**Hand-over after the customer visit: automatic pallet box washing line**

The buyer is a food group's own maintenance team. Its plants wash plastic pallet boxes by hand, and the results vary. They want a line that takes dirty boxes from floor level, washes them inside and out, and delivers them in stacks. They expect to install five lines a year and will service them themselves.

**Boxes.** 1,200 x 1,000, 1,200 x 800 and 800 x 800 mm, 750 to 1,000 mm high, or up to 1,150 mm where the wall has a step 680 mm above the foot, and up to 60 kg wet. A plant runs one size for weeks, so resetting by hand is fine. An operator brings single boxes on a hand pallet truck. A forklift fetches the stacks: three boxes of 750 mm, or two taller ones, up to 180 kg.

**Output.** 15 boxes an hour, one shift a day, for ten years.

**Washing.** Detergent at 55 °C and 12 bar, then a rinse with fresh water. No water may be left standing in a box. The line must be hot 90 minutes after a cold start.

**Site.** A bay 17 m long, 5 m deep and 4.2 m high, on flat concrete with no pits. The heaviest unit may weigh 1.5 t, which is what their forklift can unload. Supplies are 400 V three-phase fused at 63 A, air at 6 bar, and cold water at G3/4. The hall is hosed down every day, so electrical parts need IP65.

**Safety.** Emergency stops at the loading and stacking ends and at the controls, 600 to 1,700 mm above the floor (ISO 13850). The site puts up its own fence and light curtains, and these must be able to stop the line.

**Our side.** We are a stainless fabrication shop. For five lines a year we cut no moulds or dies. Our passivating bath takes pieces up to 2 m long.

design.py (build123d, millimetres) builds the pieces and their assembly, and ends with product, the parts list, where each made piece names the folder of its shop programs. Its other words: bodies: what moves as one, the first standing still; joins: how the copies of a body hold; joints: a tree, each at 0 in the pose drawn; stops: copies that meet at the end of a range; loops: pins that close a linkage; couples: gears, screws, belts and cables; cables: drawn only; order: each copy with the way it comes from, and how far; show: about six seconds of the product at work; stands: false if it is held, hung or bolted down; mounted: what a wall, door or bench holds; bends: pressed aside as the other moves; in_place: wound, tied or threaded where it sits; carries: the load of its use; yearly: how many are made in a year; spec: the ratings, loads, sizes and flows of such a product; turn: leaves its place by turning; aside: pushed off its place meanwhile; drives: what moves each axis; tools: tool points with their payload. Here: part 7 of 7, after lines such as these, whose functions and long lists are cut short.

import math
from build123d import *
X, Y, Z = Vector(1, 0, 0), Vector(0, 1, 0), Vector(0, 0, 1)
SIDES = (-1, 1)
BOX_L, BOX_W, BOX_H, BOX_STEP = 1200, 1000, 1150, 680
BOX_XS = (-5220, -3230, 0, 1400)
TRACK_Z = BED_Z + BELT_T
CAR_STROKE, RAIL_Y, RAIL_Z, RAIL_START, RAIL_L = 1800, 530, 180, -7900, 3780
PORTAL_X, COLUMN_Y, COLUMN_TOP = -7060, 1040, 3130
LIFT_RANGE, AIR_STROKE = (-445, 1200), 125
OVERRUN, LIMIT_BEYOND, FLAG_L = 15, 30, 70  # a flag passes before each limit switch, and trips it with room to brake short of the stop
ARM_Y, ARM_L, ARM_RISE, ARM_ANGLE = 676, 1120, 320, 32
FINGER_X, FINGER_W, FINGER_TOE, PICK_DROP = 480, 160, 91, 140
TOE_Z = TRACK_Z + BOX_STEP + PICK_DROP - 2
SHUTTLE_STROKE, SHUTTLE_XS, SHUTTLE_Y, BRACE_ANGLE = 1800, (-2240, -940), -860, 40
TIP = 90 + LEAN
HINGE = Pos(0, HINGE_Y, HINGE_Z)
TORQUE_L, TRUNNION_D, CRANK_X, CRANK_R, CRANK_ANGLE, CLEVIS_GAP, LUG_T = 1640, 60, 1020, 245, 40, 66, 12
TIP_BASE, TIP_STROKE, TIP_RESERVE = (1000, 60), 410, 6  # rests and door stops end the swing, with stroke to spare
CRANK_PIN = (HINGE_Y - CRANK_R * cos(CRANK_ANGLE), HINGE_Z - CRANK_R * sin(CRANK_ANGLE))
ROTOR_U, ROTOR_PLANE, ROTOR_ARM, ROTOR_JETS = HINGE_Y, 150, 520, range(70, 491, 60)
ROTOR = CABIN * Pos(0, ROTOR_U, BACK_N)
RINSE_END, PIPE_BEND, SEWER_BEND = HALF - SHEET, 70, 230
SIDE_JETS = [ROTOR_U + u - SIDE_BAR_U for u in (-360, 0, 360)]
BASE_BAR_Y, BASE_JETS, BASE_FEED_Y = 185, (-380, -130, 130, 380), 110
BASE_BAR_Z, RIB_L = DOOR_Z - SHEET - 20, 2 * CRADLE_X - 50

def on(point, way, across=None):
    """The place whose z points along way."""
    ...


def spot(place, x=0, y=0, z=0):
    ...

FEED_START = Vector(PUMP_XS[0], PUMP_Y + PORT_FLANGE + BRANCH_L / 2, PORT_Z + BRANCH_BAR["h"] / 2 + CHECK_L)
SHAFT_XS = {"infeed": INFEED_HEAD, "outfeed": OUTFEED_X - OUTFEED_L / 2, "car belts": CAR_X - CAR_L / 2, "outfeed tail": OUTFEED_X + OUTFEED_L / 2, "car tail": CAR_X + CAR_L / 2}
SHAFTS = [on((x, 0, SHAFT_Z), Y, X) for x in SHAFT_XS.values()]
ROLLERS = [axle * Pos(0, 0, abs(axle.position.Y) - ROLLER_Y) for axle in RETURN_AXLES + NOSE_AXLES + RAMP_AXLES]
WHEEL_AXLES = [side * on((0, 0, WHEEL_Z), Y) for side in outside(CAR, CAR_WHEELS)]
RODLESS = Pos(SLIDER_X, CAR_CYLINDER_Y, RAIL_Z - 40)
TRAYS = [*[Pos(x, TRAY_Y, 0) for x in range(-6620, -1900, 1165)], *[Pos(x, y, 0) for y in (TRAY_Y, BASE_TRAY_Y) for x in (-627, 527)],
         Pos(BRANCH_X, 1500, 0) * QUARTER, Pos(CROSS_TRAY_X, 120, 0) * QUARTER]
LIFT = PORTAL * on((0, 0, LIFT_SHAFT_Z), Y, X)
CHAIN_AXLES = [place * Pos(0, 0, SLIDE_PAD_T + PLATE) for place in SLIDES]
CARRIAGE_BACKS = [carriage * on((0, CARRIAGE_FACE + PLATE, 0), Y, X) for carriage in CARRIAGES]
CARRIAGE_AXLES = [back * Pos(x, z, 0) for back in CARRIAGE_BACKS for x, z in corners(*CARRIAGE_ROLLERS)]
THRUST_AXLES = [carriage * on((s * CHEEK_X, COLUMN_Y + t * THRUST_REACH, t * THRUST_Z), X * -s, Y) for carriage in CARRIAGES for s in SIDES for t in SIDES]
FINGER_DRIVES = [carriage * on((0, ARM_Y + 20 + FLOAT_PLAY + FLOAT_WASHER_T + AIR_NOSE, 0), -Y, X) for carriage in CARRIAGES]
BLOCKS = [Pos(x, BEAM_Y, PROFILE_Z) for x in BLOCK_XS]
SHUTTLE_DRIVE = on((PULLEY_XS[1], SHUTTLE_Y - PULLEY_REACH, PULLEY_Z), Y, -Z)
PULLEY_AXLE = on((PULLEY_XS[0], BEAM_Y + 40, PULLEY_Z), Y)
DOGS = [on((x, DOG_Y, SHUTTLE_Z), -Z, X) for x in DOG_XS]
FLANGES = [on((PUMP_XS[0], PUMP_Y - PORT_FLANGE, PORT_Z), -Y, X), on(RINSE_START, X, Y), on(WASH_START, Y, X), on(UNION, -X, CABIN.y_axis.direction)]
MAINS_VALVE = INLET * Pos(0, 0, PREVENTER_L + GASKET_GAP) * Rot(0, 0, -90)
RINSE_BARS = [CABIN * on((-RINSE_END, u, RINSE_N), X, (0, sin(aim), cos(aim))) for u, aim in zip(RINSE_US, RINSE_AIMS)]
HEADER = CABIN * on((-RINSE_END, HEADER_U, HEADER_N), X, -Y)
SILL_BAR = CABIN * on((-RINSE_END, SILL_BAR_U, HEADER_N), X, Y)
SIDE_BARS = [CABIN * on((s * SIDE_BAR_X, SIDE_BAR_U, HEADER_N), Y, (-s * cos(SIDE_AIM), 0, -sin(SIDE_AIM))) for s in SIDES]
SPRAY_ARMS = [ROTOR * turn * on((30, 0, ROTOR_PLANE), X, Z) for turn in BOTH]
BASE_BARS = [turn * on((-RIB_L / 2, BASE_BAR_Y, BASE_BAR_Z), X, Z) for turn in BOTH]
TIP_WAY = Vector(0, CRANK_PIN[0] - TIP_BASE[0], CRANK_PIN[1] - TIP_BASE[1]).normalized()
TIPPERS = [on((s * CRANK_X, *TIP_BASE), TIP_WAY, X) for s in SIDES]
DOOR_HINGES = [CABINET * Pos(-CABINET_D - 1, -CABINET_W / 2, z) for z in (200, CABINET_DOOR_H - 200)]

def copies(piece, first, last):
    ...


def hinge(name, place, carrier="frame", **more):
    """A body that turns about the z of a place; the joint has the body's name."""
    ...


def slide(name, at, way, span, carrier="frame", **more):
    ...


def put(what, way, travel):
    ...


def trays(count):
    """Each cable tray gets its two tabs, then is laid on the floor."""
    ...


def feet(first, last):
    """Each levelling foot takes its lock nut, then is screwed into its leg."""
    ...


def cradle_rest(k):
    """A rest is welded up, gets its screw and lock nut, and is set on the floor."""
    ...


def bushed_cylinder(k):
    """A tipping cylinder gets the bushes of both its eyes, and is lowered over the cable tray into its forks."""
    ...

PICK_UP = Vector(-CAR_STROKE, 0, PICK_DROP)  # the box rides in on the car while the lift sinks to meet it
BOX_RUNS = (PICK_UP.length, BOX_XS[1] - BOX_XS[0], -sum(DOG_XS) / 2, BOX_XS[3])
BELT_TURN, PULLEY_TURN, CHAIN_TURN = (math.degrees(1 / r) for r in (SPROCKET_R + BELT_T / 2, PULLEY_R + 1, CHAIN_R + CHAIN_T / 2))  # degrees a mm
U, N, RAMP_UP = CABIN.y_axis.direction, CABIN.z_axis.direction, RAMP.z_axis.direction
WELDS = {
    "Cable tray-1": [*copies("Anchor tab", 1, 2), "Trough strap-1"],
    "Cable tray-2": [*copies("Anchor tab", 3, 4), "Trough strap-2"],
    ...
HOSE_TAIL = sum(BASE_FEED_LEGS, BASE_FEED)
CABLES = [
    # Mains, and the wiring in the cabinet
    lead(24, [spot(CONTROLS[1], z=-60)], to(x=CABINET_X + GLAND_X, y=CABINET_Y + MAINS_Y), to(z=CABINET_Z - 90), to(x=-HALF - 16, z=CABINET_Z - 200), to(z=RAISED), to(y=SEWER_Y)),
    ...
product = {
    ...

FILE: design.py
    # Screws and nuts go in with thread locker, nozzles and wetted bolts with thread sealant; those in the slots of polythene strips are only snug.
    "joins": [
        *[[piece, other, "weld"] for piece, others in WELDS.items() for other in others],
        *[[f"Side seal-{k}", f"Jamb-{k}", "glue"] for k in (1, 2)],
        ["Top seal-1", "Cabin brow-1", "glue"],
        ["Bottom seal-1", "Cabin floor-1", "glue"],
        ["Cabinet gasket-1", "Cabinet door-1", "glue"],
        ["Lip seal-1", "Rotor housing-1", "press"],
        ["Circlip-1", "Rotor shaft-1", "snap"],
        ["Grommet-1", "Tank deck-1", "snap"],
        *[[f"Roller clip-{k}", f"Thrust axle-{k}", "snap"] for k in range(1, 9)],
        *[[f"Crank hub-{k}", f"Trunnion-{k}", "press"] for k in (1, 2)],
        *[[bush, eye, "press"] for k, eye in enumerate(("Tipping cylinder-1", "Tipping rod-1", "Tipping cylinder-2", "Tipping rod-2")) for bush in copies("Eye bush", 2 * k + 1, 2 * k + 2)],
        *[[bush, "Car conduit-1", "press"] for bush in copies("Conduit bush", 1, 2)],
        *[[f"Guide bush-{k}", f"Guide sleeve-{(k + 1) // 2}", "press"] for k in range(1, 13)],
        *[["Clamp band-1", other, "clamp"] for other in ("Exhaust fan-1", "Exhaust stack-1")],
        *[[module, f"DIN rail-{k}", "clamp"] for k, row in enumerate((["Terminal strip-1"], [*copies("Inverter", 1, 6), "Braking resistor-1"], [*copies("Contactor", 1, 6), "Main breaker-1"],
                                                                      ["PLC-1", "Safety relay-1", "Power supply-1"],
                                                                      [*copies("Branch breaker", 1, 5), *copies("Motor protector", 1, 3)]), 1) for module in row],
        *[[drawer, f"Drawer runner-{k}", "rests"] for drawer, runners in (("Fine drawer-1", (1, 2)), ("Coarse drawer-1", (3, 4))) for k in runners],
        ["Tank lid-1", "Tank deck-1", "rests"],
        *[["Barrier-1", cup, "rests"] for cup in copies("Barrier cup", 1, 2)],
    ],
    "joints": [
        slide("car", RODLESS.position, -X, (0, CAR_STROKE)),
        *[hinge(name, shaft, "car" if "car" in name else "frame") for name, shaft in zip(SHAFT_XS, SHAFTS)],
        *[hinge(f"belt roller {k}", axle) for k, axle in enumerate(ROLLERS, 1)],
        slide("shuttle", BLOCKS[1].position, X, (0, SHUTTLE_STROKE)),
        hinge("shuttle pulley", SHUTTLE_DRIVE),
        hinge("idler pulley 1", PULLEY_AXLE),
        *[slide(name, dog.position, Z, (0, AIR_STROKE), "shuttle") for name, dog in zip(("left dog", "right dog"), DOGS)],
        hinge("cradle", HINGE * on((0, 0, 0), -X), range=[0, TIP]),
        *[hinge(f"{side} barrel", on(tipper.position, X), range=[-10, 10]) for side, tipper in zip(("left", "right"), TIPPERS)],
        *[slide(f"{side} ram", tipper.position, TIP_WAY, (-TIP_RESERVE, TIP_STROKE - TIP_RESERVE), f"{side} barrel") for side, tipper in zip(("left", "right"), TIPPERS)],
        hinge("rotor", ROTOR),
        *[slide(name, back.position, Z, LIFT_RANGE) for name, back in zip(("lift", "rear lift"), CARRIAGE_BACKS)],
        hinge("lift shaft", LIFT),
        *[hinge(f"chain idler {k}", axle) for k, axle in enumerate(CHAIN_AXLES, 1)],
        *[hinge(f"flanged wheel {k + 1}", axle, ("car", "lift", "rear lift")[k // 4]) for k, axle in enumerate(WHEEL_AXLES + CARRIAGE_AXLES)],
        *[hinge(f"thrust roller {k + 1}", axle, ("lift", "rear lift")[k // 4]) for k, axle in enumerate(THRUST_AXLES)],
        slide("front fingers", FINGER_DRIVES[0].position, Y, (0, AIR_STROKE), "lift"),
        slide("rear fingers", FINGER_DRIVES[1].position, -Y, (0, AIR_STROKE), "rear lift"),
        *[slide(f"pallet box {k}", (x, 0, TRACK_Z), PICK_UP.normalized() if carrier == "lift" else -X, (0, run), carrier, loose=True, after={"right dog": AIR_STROKE, **{f"pallet box {n}": BOX_RUNS[n - 1] for n in range(1, k)}})
          for k, (x, run, carrier) in enumerate(zip(BOX_XS, BOX_RUNS, ("lift", "frame", "cradle", "frame")), 1)],
    ],
    "stops": [{"joint": "lift", "at": end, "between": ["Carriage plate-1", f"Lift stop-{k}"]} for end, k in zip(LIFT_RANGE, (1, 3))]
    + [{"joint": "shuttle", "at": end, "between": [f"Shuttle pad-{k}", f"Shuttle stop-{k}"]} for k, end in enumerate((0, SHUTTLE_STROKE), 1)]
    + [{"joint": "cradle", "at": 0, "between": ["Cradle arm-1", "Rest screw-1"]}, {"joint": "cradle", "at": TIP, "between": ["Bolt M8x45-1", "Jamb-1"]}],
    "bends": [[seal, "Door-1"] for seal in (*copies("Side seal", 1, 2), "Top seal-1")] + [["Bottom seal-1", "Seal lip-1"]],
    "cables": CABLES,
    "loops": [{"between": [f"{side} ram", "cradle"], "at": [s * CRANK_X, *CRANK_PIN], "axis": list(X)} for s, side in zip(SIDES, ("left", "right"))],
    "couples": [
        {"follows": "outfeed tail", "drive": "outfeed", "between": ["Belt sprocket-7", "Belt sprocket-3"], "belt": "Outfeed belt-1"},
        {"follows": "car tail", "drive": "car belts", "between": ["Belt sprocket-9", "Belt sprocket-5"], "belt": "Car belt-1"},
        *[{"follows": f"belt roller {8 + k}", "drive": "infeed", "between": [f"Belt roller-{8 + k}", f"Belt sprocket-{k}"], "belt": f"Infeed belt-{k}"} for k in (1, 2)],
        *[{"follows": f"belt roller {k + 1}", "drive": zone, "between": [f"Belt roller-{k + 1}", f"Belt sprocket-{first + k % 2}"], "belt": f"{zone.title()} belt-{1 + k % 2}", "crossed": True}
          for k, (zone, first) in zip((*range(8), 10, 11), 4 * [("outfeed", 3)] + 6 * [("infeed", 1)])],
        {"follows": "shuttle pulley", "drive": "shuttle", "ratio": PULLEY_TURN, "between": ["Drive pulley-1", "Clamp plate-3"], "belt": "Shuttle belt-1"},
        {"follows": "idler pulley 1", "drive": "shuttle pulley", "between": ["Idler pulley-1", "Drive pulley-1"], "belt": "Shuttle belt-1"},
        {"follows": "lift shaft", "drive": "lift", "ratio": -CHAIN_TURN, "between": ["Chain sprocket-1", "Clamp plate-1"], "belt": "Lift chain-1"},
        {"follows": "rear lift", "drive": "lift shaft", "ratio": -1 / CHAIN_TURN, "between": ["Clamp plate-2", "Chain sprocket-2"], "belt": "Lift chain-2"},
        *[{"follows": f"chain idler {k}", "drive": "lift shaft", "between": [f"Chain idler-{k}", f"Chain sprocket-{k}"], "belt": f"Lift chain-{k}"} for k in (1, 2)],
    ],
    "drives": [
        *[{"joint": joint, "by": [f"Gearmotor-{k}", f"Gearmotor output-{k}"], "rated": 100, "peak": 150, "speed": speed}
          for k, (joint, speed) in enumerate((("rotor", 84), ("infeed", 112), ("outfeed", 112), ("car belts", 112)), 1)],
        # The inverters limit the shuttle and the lift to these forces
        {"joint": "shuttle", "by": ["Shuttle gearmotor-1", "Shuttle gearmotor output-1"], "rated": 1000, "peak": 1500, "speed": 150},
        # Both tipping cylinders give this torque together, at the start of the swing; at the shut door they give 1,850
        {"joint": "cradle", "by": ["Tipping cylinder-1", "Tipping rod-1"], "rated": 3900, "peak": 4380, "speed": 8},
        {"joint": "car", "by": ["Car cylinder-1", "Car slider-1"], "rated": 650, "peak": 750, "speed": 200},
        {"joint": "lift", "by": ["Lift gearmotor-1", "Lift gearmotor output-1"], "rated": 5000, "peak": 5800, "speed": 100, "brake": True},
        *[{"joint": joint, "by": [f"Air cylinder-{k}", f"Air rod-{k}"], "rated": 900, "peak": 990, "speed": speed}
          for k, (joint, speed) in enumerate((("front fingers", 100), ("rear fingers", 100), ("left dog", 200), ("right dog", 200)), 1)],
    ],
    "tools": [
        {"on": "Door-1", "at": [0, 0, TRACK_Z + BOX_H / 2], "payload_kg": 60},
        *[{"on": f"Finger arm-{k}", "at": [PORTAL_X, s * (ARM_Y - 20 - FINGER_TOE), TOE_Z], "payload_kg": 90} for k, s in enumerate(SIDES, 1)],
    ],
    "order": [
        *trays(len(TRAYS)),
        put(copies("Anchor", 1, 22), Z, 20),
        put(copies("Trough strap", 1, 2), Z, 10),
        {"group": "car trough", "steps": [
            {"put": ["Hose trough-1"]},
            put("Carrier end-1", Z, 40),
            put(copies("Bolt M6x16", 1, 2), -Z, 30),
        ]},
        put("@car trough", Z, 30),
        {"group": "cabin", "steps": [
            {"put": ["Sole plate-1"]},
            put("Front post-1", Z, 10),
            put("Base side rail-1", Y, 10),
            put("Base bearer-1", X, 10),
            put("Base side rail-3", X, 10),
            put("Front post-2", -Y, 10),
            put("Sole plate-2", -Z, 10),
            put(copies("Post sleeve", 1, 4), -Y, 90),
            put(["Base side rail-2", "Base side rail-4"], Y, 10),
            put(copies("Rear post", 1, 2), Y, 10),
            put(copies("Post plate", 1, 2), -Z, 10),
            put(copies("Base bearer", 2, 4), Z, 90),
            put("Base bearer-5", Y, 70),
            put("Base bearer-6", -Y, 70),
            put(copies("Tube cap", 1, 4), Z, 10),
            put(copies("Cylinder lug", 1, 4), Z, 10),
            put(copies("Pump deck", 1, 2), Z, 10),
            put("Earth boss-1", Z, 10),
            {"group": "tank", "steps": [
                {"put": ["Tank trough-1"]},
                put("Tank rear-1", Y, 10),
                put(copies("Tank rib", 1, 4), -Z, 50),
                put("Tank end-1", -X, 10),
                put("Clean out frame-1", -X, 10),
                put("Heater end-1", X, 10),
                put(copies("Heater pad", 1, 3), X, 10),
                put("Tank deck-1", Z, 10),
                put(copies("Oval pad", 1, 2), Z, 10),
                put("Pipe saddle-1", Z, 10),
                {"group": "drain", "steps": [
                    {"put": ["Diverter valve-1"]},
                    put("Return pipe-1", -X, 10),
                    put("Sewer pipe-1", X, 10),
                    put("Drain spout-1", U, 10),
                ]},
                put("@drain", U, 340),
                {"group": "filter", "steps": [
                    {"put": ["Filter box-1"]},
                    put(copies("Drawer runner", 1, 2), -Z, 30),
                    put(copies("Drawer runner", 3, 4), -Y, 450),
                    put("Filter front-1", -Y, 10),
                    put("Filter rear-1", Y, 10),
                    put("Filter sill-1", Y, 10),
                ]},
                put("@filter", -X, 520),
                put("Wall collar-1", Y, 10),
                put("Suction pipe-1", Y, 10),
                put("Oval flange-1", Y, 20),
                put("Overflow pipe-1", Y, 10),
                put("Drain valve-1", Y, 10),
                put("Grommet-1", Z, 10),
            ]},
            put("@tank", Z, 30),
            put("Cabin floor-1", U, 10),
            put("Left wall-1", -X, 10),
            put("Right wall-1", X, 10),
            put("Cabin back-1", Y, 720),
            put("Back rib-1", N, 10),
            put("Back rib-2", -N, 10),
            put("Air inlet-1", Y, 290),
            put(copies("Tube cap", 5, 7), N, 90),
            put(["Tube cap-8", *copies("Tube cap", 10, 11)], -X, 10),
            put("Tube cap-9", X, 10),
            put(copies("Rinse bar", 1, 3), X, 1910),
            put(copies("Wall collar", 2, 4), X, 40),
            put("Rinse manifold-1", X, 10),
            put("Manifold cap-1", -U, 10),
            put("Manifold cap-2", U, 10),
            put("Rinse pipe-1", X, 500),
            put("Oval flange-2", -X, 20),
            put("Cabin roof-1", U, 400),
            {"group": "spray frame", "steps": [
                {"put": ["Spray header-1"]},
                put(copies("Side bar", 1, 2), -U, 10),
                put("Sill bar-1", -U, 10),
                put(copies("Tube cap", 12, 13), -X, 10),
                put(copies("Tube cap", 14, 15), X, 10),
            ]},
            put("@spray frame", N, 120),
            put("Hose stub-1", -U, 60),
            put("Wall collar-7", -U, 90),
            put("Wall collar-5", -N, 10),
            put("Feed pipe-1", -N, 1300),
            put("Check valve-1", Y, 60),
            put("Branch block-1", Y, 50),
            put("Check valve-2", X, 60),
            put("Wall collar-6", X, 10),
            put("Rinse link-1", X, 160),
            {"put": ["Header inlet-1"], "path": [list(X * -100), list(U * -200), list(N * 1300)]},
            put("Cabin brow-1", Z, 250),
            put(copies("Jamb", 1, 2), N, 120),
            put(copies("Jamb foot", 1, 2), (0, -0.9397, -0.342), 40),
            put("Lifting eye-1", -X, 60),
            put("Lifting eye-2", X, 60),
            put("Sensor tab-1", N, 10),
            put("Exhaust duct-1", Z, 260),
            put("Duct flange-1", Z, 10),
            put("Hood bar-1", -X, 10),
            put("Hood bar-2", X, 10),
            put(copies("Bar sleeve", 1, 4), Z, 50),
            put("Cabinet loop-1", -X, 10),
        ]},
        put("@cabin", Z, 10),
        {"put": copies("Anchor", 23, 26), "path": [list(Z * 100), list(-X * 400)]},
        {"put": copies("Anchor", 27, 30), "path": [list(Z * 100), list(X * 400)]},
        put(copies("Anchor", 31, 34), Z, 20),
        put(copies("Side seal", 1, 2), N, 10),
        put("Top seal-1", N, 30),
        put("Bottom seal-1", N, 60),
        put("Safety switch-1", -X, 30),
        put("Sensor nut-1", X, 20),
        put(copies("Heater", 1, 3), X, 710),
        put(copies("Bolt M8x20", 1, 12), X, 120),
        put("Clean out gasket-1", -X, 160),
        put("Clean out cover-1", -X, 160),
        put(copies("Bolt M8x20", 13, 20), -X, 160),
        {"put": ["Tank probe-1"], "path": [list(Z * 370), list(Z * 100)]},
        put("Water valve-1", Y, 70),
        put("Bolt M10x20-1", Z, 90),
        put("Bolt M10x20-2", Z, 150),
        put(copies("Bolt M10x20", 3, 4), Z, 120),
        {"group": "lid", "steps": [
            {"put": ["Tank lid-1"]},
            put("Lid plug-1", -Z, 10),
            put("Handle-3", Z, 10),
        ]},
        put("@lid", Z, 210),
        put("Wash pump-1", X, 250),
        put("Rinse pump-1", Y, 260),
        put([*copies("Bolt M10x30", 1, 5), "Bolt M10x30-7"], Z, 50),
        put(["Bolt M10x30-6", "Bolt M10x30-8"], Z, 50),
        put("Oval gasket-1", X, 200),
        put(["Oval gasket-2", "Oval gasket-4"], Y, 180),
        put("Oval gasket-3", -X, 170),
        put("Oval gasket-5", Y, 10),
        put("Backflow preventer-1", Y, 180),
        put("Dosing pump-1", Y, 110),
        put(copies("Bolt M6x16", 3, 4), X, 30),
        {"group": "rotor bearing", "steps": [
            {"put": ["Rotor housing-1"]},
            put("Housing gasket-1", N, 30),
            put("Lip seal-1", -N, 120),
            put(["Outer ring-1", "Inner ring-1"], -N, 100),
            put("Inner spacer-1", -N, 10),
            put("Outer spacer-1", -N, 80),
            put(["Outer ring-2", "Inner ring-2"], -N, 30),
        ]},
        put("@rotor bearing", -N, 30),
        put(copies("Bolt M10x16", 1, 4), N, 40),
        {"group": "rotor", "steps": [
            {"put": ["Rotor shaft-1"]},
            put("Rotor hub-1", N, 20),
            put("Spray arm-1", -X, 10),
            put("Spray arm-2", X, 10),
            put("Arm cap-1", -X, 10),
            put("Arm cap-2", X, 10),
            put("Hub disc-1", N, 10),
        ]},
        put("@rotor", N, 260),
        put("Circlip-1", -N, 200),
        put("Rotor motor plate-1", -N, 110),
        put(["Countersunk screw M8x25-1", *copies("Countersunk screw M8x25", 3, 4)], -N, 40),
        put("Countersunk screw M8x25-2", -N, 100),
        put("Key-1", X, 20),
        put(["Gearmotor-1", "Gearmotor output-1"], -N, 160),
        put("Set screw M8x8-1", -X, 20),
        {"put": ["Bolt M8x25-1"], "path": [list(N * 40), list(-X * 30)]},
        {"put": ["Bolt M8x25-2"], "path": [list(N * 40), list(-X * 30)]},
        {"put": ["Bolt M8x25-3"], "path": [list(N * 40), list(X * 300)]},
        {"put": ["Bolt M8x25-4"], "path": [list(N * 40), list(X * 300)]},
        put(["Union body-1", "Union rotor-1"], -N, 30),
        put("Oval gasket-7", -X, 10),
        {"group": "wash pipe", "steps": [
            {"put": ["Wash pipe-1"]},
            put("Oval flange-3", -Y, 20),
            put("Oval flange-4", X, 20),
        ]},
        put("@wash pipe", Y, 160),
        {"put": ["Bolt M10x25-3"], "path": [list(-Y * 30), list(Z * 30)]},
        put("Bolt M10x25-4", -Y, 30),
        put(copies("Bolt M10x25", 5, 6), X, 30),
        put("Bolt M10x25-7", -X, 30),
        put("Bolt M10x25-8", -X, 30),
        {"put": ["Bolt M10x25-9"], "path": [list(X * -30), list(Y * 200)]},
        {"put": ["Bolt M10x25-10"], "path": [list(X * -30), list(Z * 100), list(Y * 300)]},
        put("Oval gasket-6", Y, 180),
        put("Water valve-2", Y, 180),
        put(copies("Bolt M10x25", 1, 2), -X, 120),
        put(copies("Bolt M10x65", 1, 2), Y, 70),
        put(copies("Nozzle", 1, 17), N, 20),
        *[put(copies("Cone nozzle", 3 * k + 1, 3 * k + 3), tube.x_axis.direction, 220) for k, tube in enumerate([*RINSE_BARS, *SIDE_BARS, HEADER, SILL_BAR])],
        {"group": "drawer 1", "steps": [
            {"put": ["Fine drawer-1"]},
            put("Handle-1", Y, 10),
        ]},
        put("@drawer 1", Y, 450),
        {"group": "drawer 2", "steps": [
            {"put": ["Coarse drawer-1"]},
            put("Handle-2", Y, 10),
        ]},
        put("@drawer 2", Y, 450),
        put("Exhaust fan-1", Z, 10),
        put(copies("Bolt M8x16", 1, 2), Z, 40),
        put("Bolt M8x16-3", Z, 40),
        put("Bolt M8x16-4", Z, 40),
        {"group": "stack", "steps": [
            {"put": ["Exhaust stack-1"]},
            put("Stack baffle-1", Z, 10),
        ]},
        put("@stack", Z, 60),
        put("Clamp band-1", Z, 50),
        *[step for k in (1, 2) for step in cradle_rest(k)],
        put(copies("Anchor", 39, 42), Z, 20),
        {"group": "cradle", "steps": [
            {"put": ["Door-1"]},
            put(copies("Cradle arm", 1, 2), -Z, 40),
            put([*copies("Door rib", 1, 2), *copies("Stop rib", 1, 2), *copies("Base bar", 1, 2)], -Z, 110),
            put("Base link-1", -Z, 110),
            put("Base feed-1", -Z, 10),
            put(copies("Cone nozzle", 22, 29), Z, 30),
            put("Seal lip-1", -Z, 60),
            put("Tapped tab-1", -X, 10),
            put("Tapped tab-2", X, 10),
            {"group": "door stop 1", "steps": [{"put": ["Bolt M8x45-1"]}, put("Nut M8-1", -Z, 40)]},
            {"group": "door stop 2", "steps": [{"put": ["Bolt M8x45-2"]}, put("Nut M8-2", -Z, 40)]},
            put("@door stop 1", Z, 40),
            put("@door stop 2", Z, 40),
            put(copies("Cradle leg", 1, 2), X, 60),
            put(["Elbow plate-1", "Elbow plate-3"], -X, 10),
            put(["Elbow plate-2", "Elbow plate-4"], X, 10),
            put("Cradle cheek-1", -X, 10),
            put(copies("Cradle cheek", 2, 3), -Y, 130),
            put("Cradle cheek-4", X, 10),
            put("Torque tube-1", X, 1310),
            put("Trunnion-1", -X, 70),
            put("Trunnion-2", X, 70),
            put([*copies("Rail pad", 1, 8), *copies("Cradle rail", 1, 2), *copies("Wide skid", 1, 2)], Z, 170),
            {"group": "rack", "steps": [
                {"put": ["Cradle rail-3"]},
                put(copies("Cradle post", 1, 2), Y, 10),
                put(copies("Post foot", 1, 2), -Z, 10),
                put(copies("Keeper strip", 1, 2), -Y, 10),
            ]},
            put("@rack", Z, 170),
            {"group": "low rail 1", "steps": [{"put": ["Cradle rail-4"]}, put(copies("Rail arm", 1, 2), -Y, 10)]},
            {"group": "low rail 2", "steps": [{"put": ["Cradle rail-5"]}, put(copies("Rail arm", 3, 4), Y, 10)]},
            put("@low rail 1", Z, 170),
            put("@low rail 2", Z, 170),
            put([*copies("Bolt M10x25", 11, 18), *copies("Bolt M10x25", 19, 22)], Z, 170),
            put("Rim keeper-1", -Y, 10),
            put(copies("Bolt M8x12", 1, 2), -Y, 90),
            put(["Pillow block-1", "Pillow insert-1"], -X, 90),
            put(["Pillow block-2", "Pillow insert-2"], X, 90),
            put(copies("Set screw M8x8", 2, 3), -Y, 20),
            put(copies("Crank key", 1, 2), (0, -0.766, -0.6428), 30),
            {"group": "crank 1", "steps": [
                {"put": ["Crank hub-1"]},
                put("Crank plate-1", X, 40),
                put("Crank plate-2", -X, 40),
            ]},
            put("@crank 1", -X, 120),
            {"group": "crank 2", "steps": [
                {"put": ["Crank hub-2"]},
                put("Crank plate-3", -X, 40),
                put("Crank plate-4", X, 40),
            ]},
            put("@crank 2", X, 120),
            put(copies("Set screw M8x20", 1, 2), (0, 0.766, 0.6428), 30),
        ]},
        put("@cradle", -Y, 10),
        put(copies("Bolt M16x130", 1, 4), -Y, 250),
        {"put": ["Nut M16-1"], "path": [list(Y * 30), list(X * 60)]},
        {"put": ["Nut M16-2"], "path": [list(Y * 30), list(X * 60)]},
        {"put": ["Nut M16-3"], "path": [list(Y * 30), list(-X * 60)]},
        {"put": ["Nut M16-4"], "path": [list(Y * 30), list(-X * 60)]},
        *[step for k in (1, 2) for step in bushed_cylinder(k)],
        *[{"put": [f"Clevis pin-{k}"], "path": [list(X * -s * 150), list(Z * 100), list(-Y * 200), list(X * s * 500)]} for k, s in enumerate(SIDES, 1)],
        put("Clevis pin-3", X, 100),
        put("Clevis pin-4", -X, 100),
        put(["End washer-1", "End washer-3"], -X, 10),
        put(["End washer-2", "End washer-4"], X, 10),
        put(["Bolt M10x20-5", "Bolt M10x20-7"], -X, 30),
        put(["Bolt M10x20-6", "Bolt M10x20-8"], X, 30),
        {"group": "hood 1", "steps": [
            {"put": ["Hood-1"]},
            put("Hood cheek-1", -X, 10),
        ]},
        put("@hood 1", Z, 260),
        {"group": "hood 2", "steps": [
            {"put": ["Hood-2"]},
            put("Hood cheek-2", X, 10),
        ]},
        put("@hood 2", Z, 260),
        put(copies("Bolt M8x50", 1, 4), Z, 60),
        put([*copies("Nut M8", 3, 4), "Nut M8-6"], -Z, 20),
        put("Nut M8-5", -Z, 220),
        {"group": "cabinet", "steps": [
            {"put": ["Cabinet shell-1"]},
            put("Cabinet floor-1", -Z, 10),
            put("Cabinet sill-1", -X, 10),
            put("Cabinet lintel-1", -X, 40),
            put("Cabinet roof-1", (-0.2079, 0, 0.9781), 30),
            put(copies("Doubler", 1, 4), -X, 20),
            put(copies("Stand off", 1, 4), X, 30),
            put(copies("Tapped tab", 3, 4), -Y, 60),
            put("Earth boss-2", Z, 70),
            put("Earth boss-3", -Z, 10),
            put(copies("Hinge pin leaf", 1, 2), -Y, 10),
            {"group": "panel", "steps": [
                {"put": ["Mounting plate-1"]},
                put(copies("DIN rail", 1, 5), -X, 10),
                put(copies("Cap screw M5x10", 1, 10), -X, 30),
                put(copies("Nut M5", 1, 10), X, 20),
                put("Terminal strip-1", -Y, 510),
                put("Inverter-1", Y, 120),
                put("Inverter-2", -Y, 80),
                put("Inverter-3", -Y, 80),
                put("Inverter-4", -Y, 80),
                put("Inverter-5", -Y, 200),
                put("Inverter-6", -Y, 120),
                put("Braking resistor-1", -Y, 60),
                put("Contactor-1", -Y, 70),
                put("Contactor-2", Y, 70),
                put("Contactor-3", Y, 70),
                put("Contactor-4", Y, 220),
                put("Contactor-5", Y, 160),
                put("Contactor-6", Y, 100),
                put("Main breaker-1", -Y, 170),
                put("Branch breaker-1", -Y, 90),
                put("Branch breaker-2", Y, 70),
                put("Branch breaker-3", Y, 70),
                put("Branch breaker-4", Y, 70),
                put("Branch breaker-5", Y, 70),
                put("Motor protector-1", Y, 60),
                put("Motor protector-2", Y, 190),
                put("Motor protector-3", Y, 150),
                put("PLC-1", Y, 300),
                put("Safety relay-1", -Y, 60),
                put("Power supply-1", -Y, 140),
            ]},
            put("@panel", -X, 20),
            put(copies("Bolt M10x20", 9, 12), -X, 30),
            put("Gland plate-1", Z, 70),
            put(copies("Bolt M6x25", 1, 4), Z, 90),
            put(copies("Nut M6", 1, 4), -Z, 20),
            put("Stop button-1", Y, 40),
            put("Signal lamp-1", -Y, 40),
            put("Isolator-1", -Y, 70),
            put("Operator panel-1", Y, 40),
            put("Panel nut-1", -Y, 50),
            put("Panel nut-4", Y, 50),
            put("Panel nut-2", Y, 80),
            put("Panel nut-3", -Y, 50),
            {"group": "cabinet door", "steps": [
                {"put": ["Cabinet door-1"]},
                put("Earth boss-4", X, 20),
                put("Handle-4", -X, 10),
                put(copies("Hinge eye leaf", 1, 2), -X, 30),
                put("Cabinet gasket-1", X, 20),
            ]},
            {"put": ["@cabinet door"], "turn": {"at": list(spot(DOOR_HINGES[0], y=-9)), "axis": list(Z), "angle": 90}, "from": list(Z), "travel": 40},
            put(copies("Cabinet lock", 1, 2), -X, 30),
        ]},
        put("@cabinet", Z, 1370),
        {"put": ["Bolt M10x20-13"], "path": [list(X * 230), list(Z * 200)]},
        put(["Bolt M10x20-14", "Bolt M10x20-16"], X, 230),
        {"put": ["Bolt M10x20-15"], "path": [list(X * 230), list(Z * 200)]},
        {"group": "rails", "steps": [
            {"put": ["Car rail-1"]},
            put("Rail tie-1", -Z, 10),
            put("Car rail-2", Z, 10),
            put(copies("Rail tie", 2, 3), -Z, 10),
            put(copies("Bar sleeve", 5, 7), Z, 50),
            put(copies("Outrigger", 1, 6), -Z, 10),
            put(copies("Set down bar", 1, 2), Z, 10),
            put(["Tube cap-16", "Tube cap-18"], -X, 10),
            put(["Tube cap-17", "Tube cap-19"], X, 10),
            put(copies("Tapped tab", 5, 6), Z, 10),
            *feet(1, 6),
            put(["Car cylinder-1", "Car slider-1", "Car driver-1"], Z, 10),
            put(copies("Bolt M8x55", 1, 2), -Z, 60),
        ]},
        put("@rails", Z, 10),

        {"group": "conveyor 1", "steps": [
            {"put": ["Outfeed side-1"]},
            put("Cross member-1", Y, 10),
            put("Outfeed side-2", Y, 10),
            put(copies("Cross member", 2, 5), Z, 90),
            put("Tapped tab-8", -X, 10),
            put(["Leg-1", "Leg-3", "Leg-5"], -Y, 10),
            put(["Leg-2", "Leg-4", "Leg-6"], Y, 10),
            put("End leg-1", -Y, 10),
            put("End leg-2", Y, 10),
            put(["Roller axle-1", "Roller axle-3"], Y, 200),
            put(["Roller axle-2", "Roller axle-4"], -Y, 190),
            put(["Doubler-5", "Doubler-7"], -Y, 10),
            put(["Doubler-6", "Doubler-8"], Y, 10),
            put("Earth boss-5", Y, 10),
            *feet(7, 12),
        ]},
        put("@conveyor 1", Z, 240),
        {"group": "conveyor 2", "steps": [
            {"put": ["Infeed front side-1"]},
            put("Cross member-6", Y, 10),
            put("Infeed rear side-1", Y, 10),
            put(copies("Cross member", 7, 9), Z, 90),
            put("Tapped tab-7", -X, 10),
            put(["Leg-7", "Leg-9", "Leg-11", "Leg-13"], -Y, 10),
            put(["Leg-8", "Leg-10", "Leg-12", "Leg-14"], Y, 10),
            put(["Roller axle-5", "Roller axle-7"], Y, 190),
            put(["Roller axle-6", "Roller axle-8"], -Y, 190),
            put(["Doubler-9", "Doubler-11"], -Y, 10),
            put(["Doubler-10", "Doubler-12"], Y, 10),
            put("Earth boss-6", Y, 10),
            *feet(13, 20),
        ]},
        put("@conveyor 2", Z, 10),
        put(copies("Bolt M8x16", 5, 6), Z, 40),
        {"group": "ramp", "steps": [
            {"put": ["Ramp front side-1"]},
            put("Cross member-10", Y, 10),
            put("Ramp rear side-1", Y, 10),
            put("Cross member-11", RAMP_UP, 60),
            put(["Guide bracket-1", "Guide bracket-3"], -Y, 10),
            put(["Guide bracket-2", "Guide bracket-4"], Y, 10),
            put("Splice plate-1", -Y, 10),
            put("Splice plate-2", Y, 10),
            put("Front nose bracket-1", -Y, 10),
            put("Rear nose bracket-1", Y, 10),
            put(["Nose axle-1", "Roller axle-9"], Y, 190),
            put(["Nose axle-2", "Roller axle-10"], -Y, 190),
        ]},
        put("@ramp", Z, 440),
        put(["Bolt M10x20-17", "Bolt M10x20-19"], -Y, 30),
        put(["Bolt M10x20-18", "Bolt M10x20-20"], Y, 30),
        {"put": ["Nut M10-1"], "path": [list(Y * 50), list(-Z * 200)]},
        {"put": ["Nut M10-2"], "path": [list(-Y * 50), list(-Z * 200)]},
        put("Nut M10-3", Y, 220),
        put("Nut M10-4", -Y, 220),
        put(copies("Short anchor", 1, 2), Z, 90),
        put(["Belt roller-1", "Belt roller-3", "Belt roller-5", "Belt roller-7", "Belt roller-9", "Belt roller-11"], Y, 180),
        put(["Belt roller-2", "Belt roller-4", "Belt roller-6", "Belt roller-8", "Belt roller-10", "Belt roller-12"], -Y, 180),
        put(["End washer-5", "End washer-7", "End washer-9", "End washer-11", "End washer-13", "End washer-15"], Y, 10),
        put(["End washer-6", "End washer-8", "End washer-10", "End washer-12", "End washer-14", "End washer-16"], -Y, 10),
        put(["Bolt M10x20-21", "Bolt M10x20-23", "Bolt M10x20-25", "Bolt M10x20-27", "Bolt M10x20-29", "Bolt M10x20-31"], Y, 30),
        put(["Bolt M10x20-22", "Bolt M10x20-24", "Bolt M10x20-26", "Bolt M10x20-28", "Bolt M10x20-30", "Bolt M10x20-32"], -Y, 30),
        {"group": "car", "steps": [
            {"put": ["Car front side-1"]},
            put("Cross member-12", Y, 10),
            put("Car rear side-1", Y, 10),
            put("Car conduit-1", Y, 210),
            put("Cross member-13", Z, 90),
            put("Tapped tab-9", -X, 10),
            put(["Guide bracket-5", "Guide bracket-7"], -Y, 10),
            put(["Guide bracket-6", "Guide bracket-8"], Y, 10),
            put("Drive bracket-1", X, 10),
            put("Chain arm-1", Y, 10),
            put("Carrier end-2", Z, 10),
            put(copies("Bolt M6x16", 5, 6), -Z, 30),
            put(["Wheel rib-1", *copies("Wheel rib", 3, 4)], X, 20),
            put("Wheel rib-2", -X, 20),
            put(["Wheel axle-1", "Wheel axle-3"], -Y, 10),
            put(["Wheel axle-2", "Wheel axle-4"], Y, 10),
            put("Conduit bush-1", -Y, 20),
            put("Conduit bush-2", Y, 20),
            put(["Flanged wheel-1", "Flanged wheel-3"], -Y, 110),
            put(["Flanged wheel-2", "Flanged wheel-4"], Y, 110),
            put(["End washer-17", "End washer-19"], -Y, 10),
            put(["End washer-18", "End washer-20"], Y, 10),
            put(["Bolt M10x20-33", "Bolt M10x20-35"], -Y, 30),
            put(["Bolt M10x20-34", "Bolt M10x20-36"], Y, 30),
        ]},
        put("@car", Z, 20),
        put(copies("Bolt M8x20", 21, 22), Z, 190),
        {"group": "shaft 1", "steps": [
            {"put": ["Head shaft-1"]},
            put("Key-2", X, 10),
            put(["Gearmotor-2", "Gearmotor output-2"], -Y, 170),
            put("Set screw M8x8-4", -X, 20),
            put("Torque arm-1", Y, 20),
            put(copies("Bolt M8x20", 23, 24), Y, 40),
            put(copies("Key", 5, 6), X, 10),
            put("Belt sprocket-1", -Y, 200),
            put("Belt sprocket-2", Y, 200),
            put(copies("Set screw M8x16", 1, 2), -X, 70),
        ]},
        put("@shaft 1", Z, 180),
        {"group": "shaft 2", "steps": [
            {"put": ["Head shaft-2"]},
            put("Key-3", X, 10),
            put(["Gearmotor-3", "Gearmotor output-3"], -Y, 170),
            put("Set screw M8x8-5", -X, 20),
            put("Torque arm-2", Y, 20),
            put(copies("Bolt M8x20", 25, 26), Y, 40),
            put(copies("Key", 7, 8), X, 10),
            put("Belt sprocket-3", -Y, 200),
            put("Belt sprocket-4", Y, 200),
            put(copies("Set screw M8x16", 3, 4), -X, 70),
        ]},
        put("@shaft 2", Z, 180),
        {"group": "shaft 3", "steps": [
            {"put": ["Head shaft-3"]},
            put("Key-4", X, 10),
            put(["Gearmotor-4", "Gearmotor output-4"], -Y, 170),
            put("Set screw M8x8-6", -X, 20),
            put("Torque arm-3", Y, 20),
            put(copies("Bolt M8x20", 27, 28), Y, 40),
            put(copies("Key", 9, 10), X, 10),
            put("Belt sprocket-5", -Y, 200),
            put("Belt sprocket-6", Y, 200),
            put(copies("Set screw M8x16", 5, 6), -X, 70),
        ]},
        put("@shaft 3", Z, 180),
        {"group": "shaft 4", "steps": [
            {"put": ["Tail shaft-1"]},
            put(copies("Key", 11, 12), X, 10),
            put("Belt sprocket-7", -Y, 200),
            put("Belt sprocket-8", Y, 200),
            put(copies("Set screw M8x16", 7, 8), -X, 70),
        ]},
        put("@shaft 4", Z, 140),
        {"group": "shaft 5", "steps": [
            {"put": ["Tail shaft-2"]},
            put(copies("Key", 13, 14), X, 10),
            put("Belt sprocket-9", -Y, 200),
            put("Belt sprocket-10", Y, 200),
            put(copies("Set screw M8x16", 9, 10), -X, 70),
        ]},
        put("@shaft 5", Z, 140),
        put(["Bearing flange-1", "Bearing insert-1"], -Y, 50),
        put(["Bearing flange-2", "Bearing insert-2"], Y, 50),
        put(["Bearing flange-3", "Bearing insert-3"], -Y, 50),
        put(["Bearing flange-4", "Bearing insert-4"], Y, 50),
        put(["Bearing flange-5", "Bearing insert-5"], -Y, 50),
        put(["Bearing flange-6", "Bearing insert-6"], Y, 50),
        put(["Bearing flange-7", "Bearing insert-7"], -Y, 50),
        put(["Bearing flange-8", "Bearing insert-8"], Y, 50),
        put(["Bearing flange-9", "Bearing insert-9"], -Y, 50),
        put(["Bearing flange-10", "Bearing insert-10"], Y, 50),
        put([*copies("Bolt M10x25", 23, 24), *copies("Bolt M10x25", 27, 28), *copies("Bolt M10x25", 31, 32), *copies("Bolt M10x25", 35, 36),
            *copies("Bolt M10x25", 39, 40)], -Y, 50),
        put(["Bolt M10x25-25", "Bolt M10x25-38"], Y, 50),
        put(["Bolt M10x25-26", *copies("Bolt M10x25", 29, 30), *copies("Bolt M10x25", 33, 34), "Bolt M10x25-37", *copies("Bolt M10x25", 41, 42)], Y, 50),
        put([*copies("Nut M10", 5, 6), *copies("Nut M10", 9, 10), *copies("Nut M10", 13, 14), *copies("Nut M10", 17, 18), *copies("Nut M10", 21, 22)], Y, 20),
        put([*copies("Nut M10", 7, 8), *copies("Nut M10", 11, 12), *copies("Nut M10", 15, 16), *copies("Nut M10", 19, 20), *copies("Nut M10", 23, 24)], -Y, 20),
        put(copies("Set screw M6x6", 1, 10), Z, 20),
        put(copies("Bolt M8x16", 7, 9), -Y, 30),
        put(copies("Car wear strip", 1, 2), Z, 10),
        put(copies("Outfeed wear strip", 1, 2), Z, 10),
        put(copies("Infeed wear strip", 1, 2), Z, 10),
        put(copies("Ramp wear strip", 1, 2), RAMP_UP, 10),
        put(copies("Countersunk screw M6x20", 1, 38), Z, 30),
        put(copies("Countersunk screw M6x20", 39, 48), RAMP_UP, 30),
        put(copies("Nut M6", 5, 42), -Z, 220),
        *[{"put": [nut], "path": [list(RAMP_UP * -30), list(Z * -20)]} for nut in copies("Nut M6", 43, 52)],
        {"put": copies("Infeed belt", 1, 2), "in_place": "opened"},
        {"put": copies("Outfeed belt", 1, 2), "in_place": "opened"},
        {"put": copies("Car belt", 1, 2), "in_place": "opened"},
        {"group": "guide 1", "steps": [
            {"put": ["Car guide bar-1"]},
            put(["Guide arm-1", "Guide arm-3"], -Y, 10),
            put("Car guide strip-1", Y, 10),
            put(copies("Bolt M6x20", 1, 5), -Y, 30),
        ]},
        put("@guide 1", Z, 10),
        {"group": "guide 2", "steps": [
            {"put": ["Car guide bar-2"]},
            put(["Guide arm-2", "Guide arm-4"], Y, 10),
            put("Eye tab-1", Z, 10),
            put("Car guide strip-2", -Y, 10),
            put(copies("Bolt M6x20", 6, 10), Y, 30),
        ]},
        put("@guide 2", Z, 10),
        {"group": "guide 3", "steps": [
            {"put": ["Outfeed guide bar-1"]},
            put(["Guide arm-5", "Guide arm-7", "Guide arm-9", "Guide arm-11"], -Y, 10),
            put("Outfeed guide strip-1", Y, 10),
            put(copies("Bolt M6x20", 11, 17), -Y, 30),
        ]},
        put("@guide 3", Z, 10),
        {"group": "guide 4", "steps": [
            {"put": ["Outfeed guide bar-2"]},
            put(["Guide arm-6", "Guide arm-8", "Guide arm-10", "Guide arm-12"], Y, 10),
            put("Eye tab-2", Z, 10),
            put("Outfeed guide strip-2", -Y, 10),
            put(copies("Bolt M6x20", 18, 24), Y, 30),
        ]},
        put("@guide 4", Z, 10),
        {"group": "guide 5", "steps": [
            {"put": ["Infeed guide bar-1"]},
            put(["Guide arm-13", "Guide arm-15", "Guide arm-17", "Guide arm-19"], -Y, 10),
            put("Infeed guide strip-1", Y, 10),
            put(copies("Bolt M6x20", 25, 31), -Y, 30),
        ]},
        put("@guide 5", Z, 10),
        {"group": "guide 6", "steps": [
            {"put": ["Infeed guide bar-2"]},
            put(["Guide arm-14", "Guide arm-16", "Guide arm-18", "Guide arm-20"], Y, 10),
            put("Eye tab-3", Z, 10),
            put("Infeed guide strip-2", -Y, 10),
            put(copies("Bolt M6x20", 32, 38), Y, 30),
        ]},
        put("@guide 6", Z, 10),
        {"group": "guide 7", "steps": [
            {"put": ["Ramp guide bar-1"]},
            put(["Guide arm-21", "Guide arm-23"], -Y, 10),
            put("Ramp guide strip-1", Y, 10),
            put(copies("Bolt M6x20", 39, 43), -Y, 30),
        ]},
        put("@guide 7", Z, 290),
        {"group": "guide 8", "steps": [
            {"put": ["Ramp guide bar-2"]},
            put(["Guide arm-22", "Guide arm-24"], Y, 10),
            put("Ramp guide strip-2", -Y, 10),
            put(copies("Bolt M6x20", 44, 48), Y, 30),
        ]},
        put("@guide 8", Z, 290),
        put(copies("Bolt M8x16", 10, 29), Z, 130),
        put(copies("Bolt M8x16", 30, 33), RAMP_UP, 140),
        {"group": "floor guide 1", "steps": [
            {"put": ["Floor guide-1"]},
            put(["Slotted tab-1", "Slotted tab-3"], -Z, 20),
        ]},
        put("@floor guide 1", Z, 10),
        {"group": "floor guide 2", "steps": [
            {"put": ["Floor guide-2"]},
            put(["Slotted tab-2", "Slotted tab-4"], -Z, 20),
        ]},
        put("@floor guide 2", Z, 10),
        put("Start post-1", Z, 10),
        put(copies("Anchor", 35, 38), Z, 20),
        put("Short anchor-3", Z, 40),
        put(copies("Photocell", 1, 3), Y, 30),
        put("Photocell-4", Y, 110),
        put(copies("Sensor nut", 2, 5), -Y, 20),
        {"group": "portal side 1", "steps": [
            {"put": ["Column plate-1"]},
            put("Column-1", Z, 10),
            put(copies("Column sleeve", 1, 4), -Y, 90),
            put("Column cap-1", Z, 10),
            put("Rating plate-1", -Y, 10),
            put(["Slide pad-1", "Tapped tab-10"], Y, 10),
            put("Lift stop-1", Y, 10),
            put(copies("Stay spacer", 1, 2), -Y, 10),
            put("Stay tie-1", -Y, 10),
            put("Stay post-1", -X, 10),
            put("Floor plate-3", -Z, 10),
            put("Stay brace-1", -Y, 70),
            put("Barrier cup-1", Y, 10),
            put("Stop shelf-1", X, 10),
        ]},
        put("@portal side 1", Z, 10),
        {"group": "portal side 2", "steps": [
            {"put": ["Column plate-2"]},
            put("Column-2", Z, 10),
            put(copies("Column sleeve", 5, 8), -Y, 90),
            put("Column cap-2", Z, 10),
            put(["Slide pad-2", "Tapped tab-11"], -Y, 10),
            put("Sensor tab-3", -X, 10),
            put("Lift stop-2", -Y, 10),
            put("Earth boss-7", Z, 10),
            put("Sensor tab-2", -Y, 10),
            put(copies("Stay spacer", 3, 4), Y, 10),
            put("Stay tie-2", Y, 10),
            put("Stay post-2", -X, 10),
            put("Floor plate-4", -Z, 10),
            put("Stay brace-2", Y, 70),
            put(["Barrier cup-2", "Eye tab-4"], -Y, 10),
        ]},
        put("@portal side 2", Z, 10),
        put([*copies("Anchor", 43, 51), "Anchor-54"], Z, 20),
        put(copies("Anchor", 52, 53), Z, 20),
        put("Photocell-5", Y, 30),
        put("Sensor nut-6", -Y, 20),
        put("Safety switch-2", -Z, 30),
        {"put": ["Sensor nut-7"], "path": [list(Z * 14), list(-Y * 60)]},
        put("Barrier-1", Z, 50),
        put(copies("Stop box", 1, 2), Z, 10),
        put(copies("Bolt M6x16", 7, 10), -Z, 30),
        put(copies("Stop button", 2, 3), Z, 40),
        {"group": "slide 1", "steps": [{"put": ["Idler slide-1"]}, put("Chain axle-1", Y, 10)]},
        {"group": "slide 2", "steps": [{"put": ["Idler slide-2"]}, put("Chain axle-2", -Y, 10)]},
        put("@slide 1", Y, 10),
        put("@slide 2", -Y, 10),
        put(copies("Bolt M10x20", 37, 38), Y, 30),
        put(copies("Bolt M10x20", 39, 40), -Y, 30),
        {"group": "chain jack 1", "steps": [{"put": ["Bolt M8x50-5"]}, put("Nut M8-7", -Z, 40)]},
        {"group": "chain jack 2", "steps": [{"put": ["Bolt M8x50-6"]}, put("Nut M8-8", -Z, 40)]},
        put("@chain jack 1", Z, 40),
        put("@chain jack 2", Z, 40),
        put("Chain idler-1", Y, 50),
        put("Chain idler-2", -Y, 50),
        put("End washer-21", Y, 10),
        put("End washer-22", -Y, 10),
        put("Bolt M10x20-41", Y, 30),
        put("Bolt M10x20-42", -Y, 30),
        {"group": "carriage 1", "steps": [
            {"put": ["Carriage plate-1"]},
            put(copies("Wheel axle", 5, 8), -Y, 10),
            put([*copies("Lower cheek", 1, 2), *copies("Upper cheek", 1, 2)], -Y, 60),
            put(copies("Thrust axle", 1, 2), -X, 10),
            put(copies("Thrust axle", 3, 4), X, 10),
            put(copies("Thrust roller", 1, 2), -X, 35),
            put(copies("Thrust roller", 3, 4), X, 35),
            put(copies("Roller clip", 1, 2), -X, 10),
            put(copies("Roller clip", 3, 4), X, 10),
            put(copies("Guide sleeve", 1, 2), Y, 20),
            put("Clamp block-1", Y, 10),
            put(["Guide bush-1", "Guide bush-3"], -Y, 40),
            put(["Guide bush-2", "Guide bush-4"], Y, 40),
            put(copies("Flanged wheel", 5, 8), -Y, 110),
            put(copies("End washer", 23, 26), -Y, 10),
            put(copies("Bolt M10x20", 43, 46), -Y, 30),
            put(["Air cylinder-1", "Air rod-1"], Y, 10),
            put(copies("Bolt M8x25", 5, 8), -Y, 30),
            {"group": "fingers 1", "steps": [
                {"put": ["Finger arm-1"]},
                put(["Float sleeve-1", *copies("Arm sleeve", 1, 2)], Y, 50),
                put("King post-1", Z, 10),
                put(copies("Arm strut", 1, 2), -Y, 40),
                put(copies("Finger", 1, 2), -Z, 60),
                put(copies("Guide rod", 1, 2), -Y, 10),
                put(copies("Bolt M12x60", 3, 4), Y, 70),
                put(copies("Toe", 1, 2), -Z, 10),
                put(copies("Bolt M8x16", 34, 37), Z, 40),
            ]},
            put("@fingers 1", Y, 420),
            put("Large washer-1", -Z, 60),
            put("Float spacer-1", Y, 50),
            put("Large washer-2", Y, 10),
            put("Bolt M12x60-1", Y, 70),
        ]},
        put("@carriage 1", Z, 610),
        {"group": "carriage 2", "steps": [
            {"put": ["Carriage plate-2"]},
            put(copies("Wheel axle", 9, 12), Y, 10),
            put([*copies("Lower cheek", 3, 4), *copies("Upper cheek", 3, 4)], Y, 60),
            put(copies("Thrust axle", 5, 6), X, 10),
            put(copies("Thrust axle", 7, 8), -X, 10),
            put(copies("Thrust roller", 5, 6), X, 35),
            put(copies("Thrust roller", 7, 8), -X, 35),
            put(copies("Roller clip", 5, 6), X, 10),
            put(copies("Roller clip", 7, 8), -X, 10),
            put(copies("Guide sleeve", 3, 4), -Y, 20),
            put("Clamp block-2", -Y, 10),
            put("Switch flag-1", -Y, 10),
            put("Switch flag-2", -Y, 10),
            put(["Guide bush-5", "Guide bush-7"], Y, 40),
            put(["Guide bush-6", "Guide bush-8"], -Y, 40),
            put(copies("Flanged wheel", 9, 12), Y, 110),
            put(copies("End washer", 27, 30), Y, 10),
            put(copies("Bolt M10x20", 47, 50), Y, 30),
            put(["Air cylinder-2", "Air rod-2"], -Y, 10),
            put(copies("Bolt M8x25", 9, 12), Y, 30),
            {"group": "fingers 2", "steps": [
                {"put": ["Finger arm-2"]},
                put(["Float sleeve-2", *copies("Arm sleeve", 3, 4)], -Y, 50),
                put("King post-2", Z, 10),
                put(copies("Arm strut", 3, 4), -Y, 40),
                put(copies("Finger", 3, 4), -Z, 60),
                put(copies("Guide rod", 3, 4), Y, 10),
                put(copies("Bolt M12x60", 5, 6), -Y, 70),
                put(copies("Toe", 3, 4), -Z, 10),
                put(copies("Bolt M8x16", 38, 41), Z, 40),
            ]},
            put("@fingers 2", -Y, 420),
            put("Large washer-3", -Z, 60),
            put("Float spacer-2", -Y, 50),
            put("Large washer-4", -Y, 10),
            put("Bolt M12x60-2", -Y, 70),
        ]},
        put("@carriage 2", Z, 610),
        {"group": "head", "steps": [
            {"put": ["Head plate-1"]},
            put("Head beam-1", Y, 10),
            put("Head plate-2", Y, 10),
            put("Head beam-2", X, 80),
            put("Torque plate-1", Z, 110),
            put(copies("Lift stop", 3, 4), -Z, 10),
            put(copies("Tapped tab", 12, 15), Z, 20),
            put(copies("Bar sleeve", 8, 11), Z, 10),
            put(["Sensor tab-4", "Sensor tab-5"], -Z, 20),
            put("Photocell-6", Y, 30),
            put("Sensor nut-8", -Y, 20),
        ]},
        put("@head", Z, 190),
        put(copies("Bolt M12x110", 1, 4), -Y, 120),
        put(copies("Bolt M12x110", 5, 8), Y, 120),
        put(copies("Nut M12", 1, 4), Y, 20),
        put(copies("Nut M12", 5, 8), -Y, 20),
        {"group": "lift drive", "steps": [
            {"put": ["Lift shaft-1"]},
            put(copies("Key", 15, 16), X, 10),
            put("Lift key-1", X, 10),
            put(["Lift gearmotor-1", "Lift gearmotor output-1"], -Y, 540),
            put("Set screw M8x8-7", -X, 20),
            put("Chain sprocket-1", -Y, 100),
            put("Chain sprocket-2", Y, 100),
            put(copies("Set screw M8x16", 11, 12), -X, 60),
            put(["Bearing flange-11", "Bearing insert-11"], -Y, 50),
            put(["Bearing flange-12", "Bearing insert-12"], Y, 50),
        ]},
        put("@lift drive", Z, 150),
        put(["Bolt M10x25-43", "Bolt M10x25-45"], Y, 30),
        put(["Bolt M10x25-44", "Bolt M10x25-46"], Y, 60),
        {"put": ["Bolt M10x25-47"], "path": [list(Y * 28), list(-Z * 200)]},
        {"put": ["Bolt M10x25-48"], "path": [list(Y * 28), list(-Z * 200)]},
        {"put": ["Bolt M10x25-49"], "path": [list(-Y * 28), list(-Z * 200)]},
        {"put": ["Bolt M10x25-50"], "path": [list(-Y * 28), list(-Z * 200)]},
        put(copies("Set screw M6x6", 11, 12), Z, 20),
        {"put": copies("Lift chain", 1, 2), "in_place": "opened"},
        put(copies("Chain spacer", 1, 2), Y, 40),
        put(copies("Chain spacer", 3, 4), X, 30),
        put(copies("Chain spacer", 5, 6), -Y, 40),
        put("Chain spacer-7", Z, 80),
        put("Chain spacer-8", Z, 30),
        put("Clamp plate-1", X, 70),
        put("Clamp plate-2", Z, 90),
        put(copies("Bolt M8x45", 3, 6), Y, 50),
        put(copies("Bolt M8x45", 7, 10), -Y, 50),
        put("Proximity sensor-1", -X, 30),
        put("Proximity sensor-2", -X, 30),
        put("Sensor nut-9", X, 20),
        put("Sensor nut-10", X, 20),
        put(copies("Sprocket cover", 1, 2), Z, 50),
        put(copies("Bolt M8x50", 7, 10), Z, 60),
        {"group": "beam", "steps": [
            {"put": ["Shuttle post-1"]},
            put("Shuttle beam-1", Z, 10),
            put(copies("Shuttle post", 2, 4), -Z, 10),
            put(copies("Low rail", 1, 2), -Y, 90),
            put(copies("Post plate", 3, 6), -Z, 10),
            put(["Gusset-1", "Gusset-3", "Gusset-5", "Gusset-7"], -Y, 110),
            put(["Gusset-2", "Gusset-4", "Gusset-6", "Gusset-8"], Y, 110),
            put("Beam cap-1", -X, 10),
            put("Jack cap-1", X, 10),
            put("Rail seat-1", Z, 10),
            put(copies("Shuttle stop", 1, 2), Z, 10),
            put("Earth boss-8", Z, 10),
            put("Shuttle motor plate-1", Y, 20),
            put("Pulley axle-1", Y, 10),
            put("Sensor tab-6", Z, 10),
            put(copies("Hose trough", 2, 3), -Y, 10),
            put("Carrier end-3", Z, 40),
            put(copies("Bolt M6x16", 11, 12), -Z, 30),
            put(copies("Eye tab", 5, 7), -Z, 10),
            put(copies("Photocell", 7, 9), -Y, 30),
            put(copies("Sensor nut", 11, 13), Y, 20),
            put(copies("Valve box bar", 1, 2), -Y, 50),
        ]},
        put("@beam", Z, 10),
        put([*copies("Anchor", 55, 58), *copies("Anchor", 60, 62)], Z, 20),
        put("Anchor-59", Z, 20),
        put("Valve box-1", -Y, 10),
        put(copies("Bolt M8x20", 29, 30), Y, 60),
        put(copies("Bolt M8x20", 31, 32), Y, 30),
        put("Stop button-4", -X, 40),
        put("Proximity sensor-3", -X, 30),
        put("Sensor nut-14", X, 20),
        {"group": "profile rail", "steps": [
            {"put": ["Profile rail-1"]},
            put("Rail block-1", -X, 100),
            put("Rail block-2", X, 100),
        ]},
        put("@profile rail", Z, 10),
        {"put": ["Cap screw M8x25-1"], "from": list(Z), "travel": 40, "aside": {"Rail block-1": list(X * 150)}},
        {"put": ["Cap screw M8x25-16"], "from": list(Z), "travel": 40, "aside": {"Rail block-2": list(X * 150)}},
        {"put": ["Cap screw M8x25-17"], "from": list(Z), "travel": 40, "aside": {"Rail block-2": list(X * 150)}},
        put([*copies("Cap screw M8x25", 2, 15), *copies("Cap screw M8x25", 18, 39)], Z, 60),
        {"group": "jack", "steps": [
            {"put": ["Bolt M10x50-1"]},
            put("Nut M10-25", X, 18),
        ]},
        put("@jack", X, 30),
        put(["Shuttle gearmotor-1", "Shuttle gearmotor output-1"], -Y, 60),
        put(copies("Bolt M8x25", 13, 16), Y, 40),
        {"group": "pulley", "steps": [
            {"put": ["Shuttle shaft-1"]},
            put(copies("Key", 17, 18), -Z, 10),
            put("Drive pulley-1", Y, 70),
            put("Set screw M8x16-13", Z, 50),
        ]},
        put("@pulley", Y, 120),
        put("Set screw M8x8-8", Z, 20),
        put("Idler pulley-1", Y, 50),
        put("End washer-31", Y, 10),
        put("Bolt M10x20-51", Y, 30),
        {"put": ["Shuttle belt-1"], "in_place": "opened"},
        {"group": "shuttle", "steps": [
            {"put": ["Shuttle spine-1"]},
            put(copies("Shuttle arm", 1, 2), Y, 10),
            put("Shuttle tie-1", Z, 50),
            put("Shuttle brace-1", -Z, 30),
            put("Shuttle brace-2", Z, 30),
            put(copies("Shuttle pad", 1, 2), -Z, 10),
            put("Hose bracket-1", -Y, 10),
            put("Carrier end-4", -Z, 10),
            put(copies("Bolt M6x16", 13, 14), Z, 30),
            put(copies("Mast bracket", 1, 2), Y, 10),
            put("Clamp packer-1", -Z, 10),
            put("Clamp block-3", -Z, 10),
        ]},
        put("@shuttle", Z, 250),
        {"group": "dog 1", "steps": [
            {"put": ["Dog mast-1"]},
            put(copies("Dog plate", 1, 2), Y, 10),
            put("Guide sleeve-5", -Z, 70),
            put("Dog stand-1", Y, 10),
            put("Guide bush-9", Z, 40),
            put("Guide bush-10", -Z, 40),
            put(["Air cylinder-3", "Air rod-3"], Z, 350),
            put(copies("Bolt M8x20", 33, 36), -Z, 40),
            put("Dog-1", -Z, 150),
        ]},
        put("@dog 1", Y, 10),
        {"group": "dog 2", "steps": [
            {"put": ["Dog mast-2"]},
            put(copies("Dog plate", 3, 4), Y, 10),
            put("Guide sleeve-6", -Z, 70),
            put("Dog stand-2", Y, 10),
            put("Guide bush-11", Z, 40),
            put("Guide bush-12", -Z, 40),
            put(["Air cylinder-4", "Air rod-4"], Z, 350),
            put(copies("Bolt M8x20", 37, 40), -Z, 40),
            put("Dog-2", -Z, 150),
        ]},
        put("@dog 2", Y, 10),
        put(copies("Bolt M10x20", 52, 55), -Y, 30),
        put(copies("Bolt M8x25", 17, 24), Z, 30),
        put("Belt shim-1", -Y, 30),
        put("Belt shim-2", Y, 30),
        put("Belt comb-1", Y, 80),
        put("Clamp plate-3", Y, 80),
        put(["Bolt M8x25-25", "Bolt M8x25-27"], -Z, 130),
        put(["Bolt M8x25-26", "Bolt M8x25-28"], -Z, 30),
        put(copies("Pallet box", 1, 2), Z, 10),
        {"put": ["Pallet box-3"], "path": [[0, 0, 5], [1400, 0, 0], [0, 0, 1400]]},
        put("Pallet box-4", Z, 10),
        put("Pallet truck-1", Z, 10),
    ],
    "show": [
        {"move": {"cradle": TIP, "car": CAR_STROKE, "lift": -PICK_DROP, "pallet box 1": BOX_RUNS[0], "left dog": AIR_STROKE, "right dog": AIR_STROKE}, "seconds": 1.3},
        {"move": {"rotor": 180, "front fingers": AIR_STROKE, "rear fingers": AIR_STROKE}, "seconds": 0.5, "steady": True},
        {"move": {"rotor": 540, "lift": LIFT_RANGE[1] - OVERRUN}, "seconds": 1, "steady": True},
        {"move": {"cradle": 0, "car": 0}, "seconds": 1.1},
        {"move": {"shuttle": SHUTTLE_STROKE, "pallet box 2": BOX_RUNS[1], **dict.fromkeys(("outfeed", "car belts"), -BOX_RUNS[1] * BELT_TURN)}, "seconds": 1},
        {"move": {"left dog": 0, "right dog": 0}, "seconds": 0.3},
        {"move": {"shuttle": SHUTTLE_STROKE - BOX_RUNS[3] - 40, "pallet box 3": BOX_RUNS[2], "pallet box 4": BOX_RUNS[3],
                  "infeed": -BOX_RUNS[3] * BELT_TURN, "outfeed": -(BOX_RUNS[1] + BOX_RUNS[2]) * BELT_TURN}, "seconds": 1},
    ],
    "carries": [{"on": copies("Wide skid", 1, 2), "newtons": 600}, {"on": copies("Toe", 1, 4), "newtons": 1800}],
    "stands": False,
    # The floor holds the plates and tabs by their anchors; the foot pads and the pallet truck only stand on it
    "mounted": [copy for piece, count in (("Anchor", 62), ("Short anchor", 3), ("Anchor tab", 22), ("Slotted tab", 4), ("Foot pad", 20), ("Sole plate", 2), ("Post plate", 6), ("Floor plate", 4),
                                          ("Column plate", 2), ("Floor guide", 2), ("Start post", 1), ("Front nose bracket", 1), ("Rear nose bracket", 1), ("Pallet truck", 1))
                for copy in copies(piece, 1, count)],
    "spec": {
        "grams": 3037000,
        "volts": 400,
        "watts": 35500,
        "ip": 65,
        "hot": dict.fromkeys(copies("Heater", 1, 3), 90),
        "flows": [
            {"of": "water", "bar": 12, "in": list(spot(FLANGES[2], z=20)), "out": list(spot(SPRAY_ARMS[1], z=ROTOR_JETS[-1])), "bore": 15},
            {"of": "water", "bar": 12, "in": list(FEED_START + Z * 20), "out": list(spot(SIDE_BARS[1], z=SIDE_JETS[0])), "bore": 20},
            {"of": "water", "bar": 12, "in": list(HOSE_TAIL - Y * 20), "out": list(spot(BASE_BARS[0], z=RIB_L / 2 + BASE_JETS[0])), "bore": 20},
            *[{"of": "water", "bar": 6, "in": list(spot(MAINS_VALVE, z=90)), "out": list(spot(tube, z=RINSE_END)), "bore": 20} for tube in (RINSE_BARS[-1], HEADER)],
        ],
    },
}
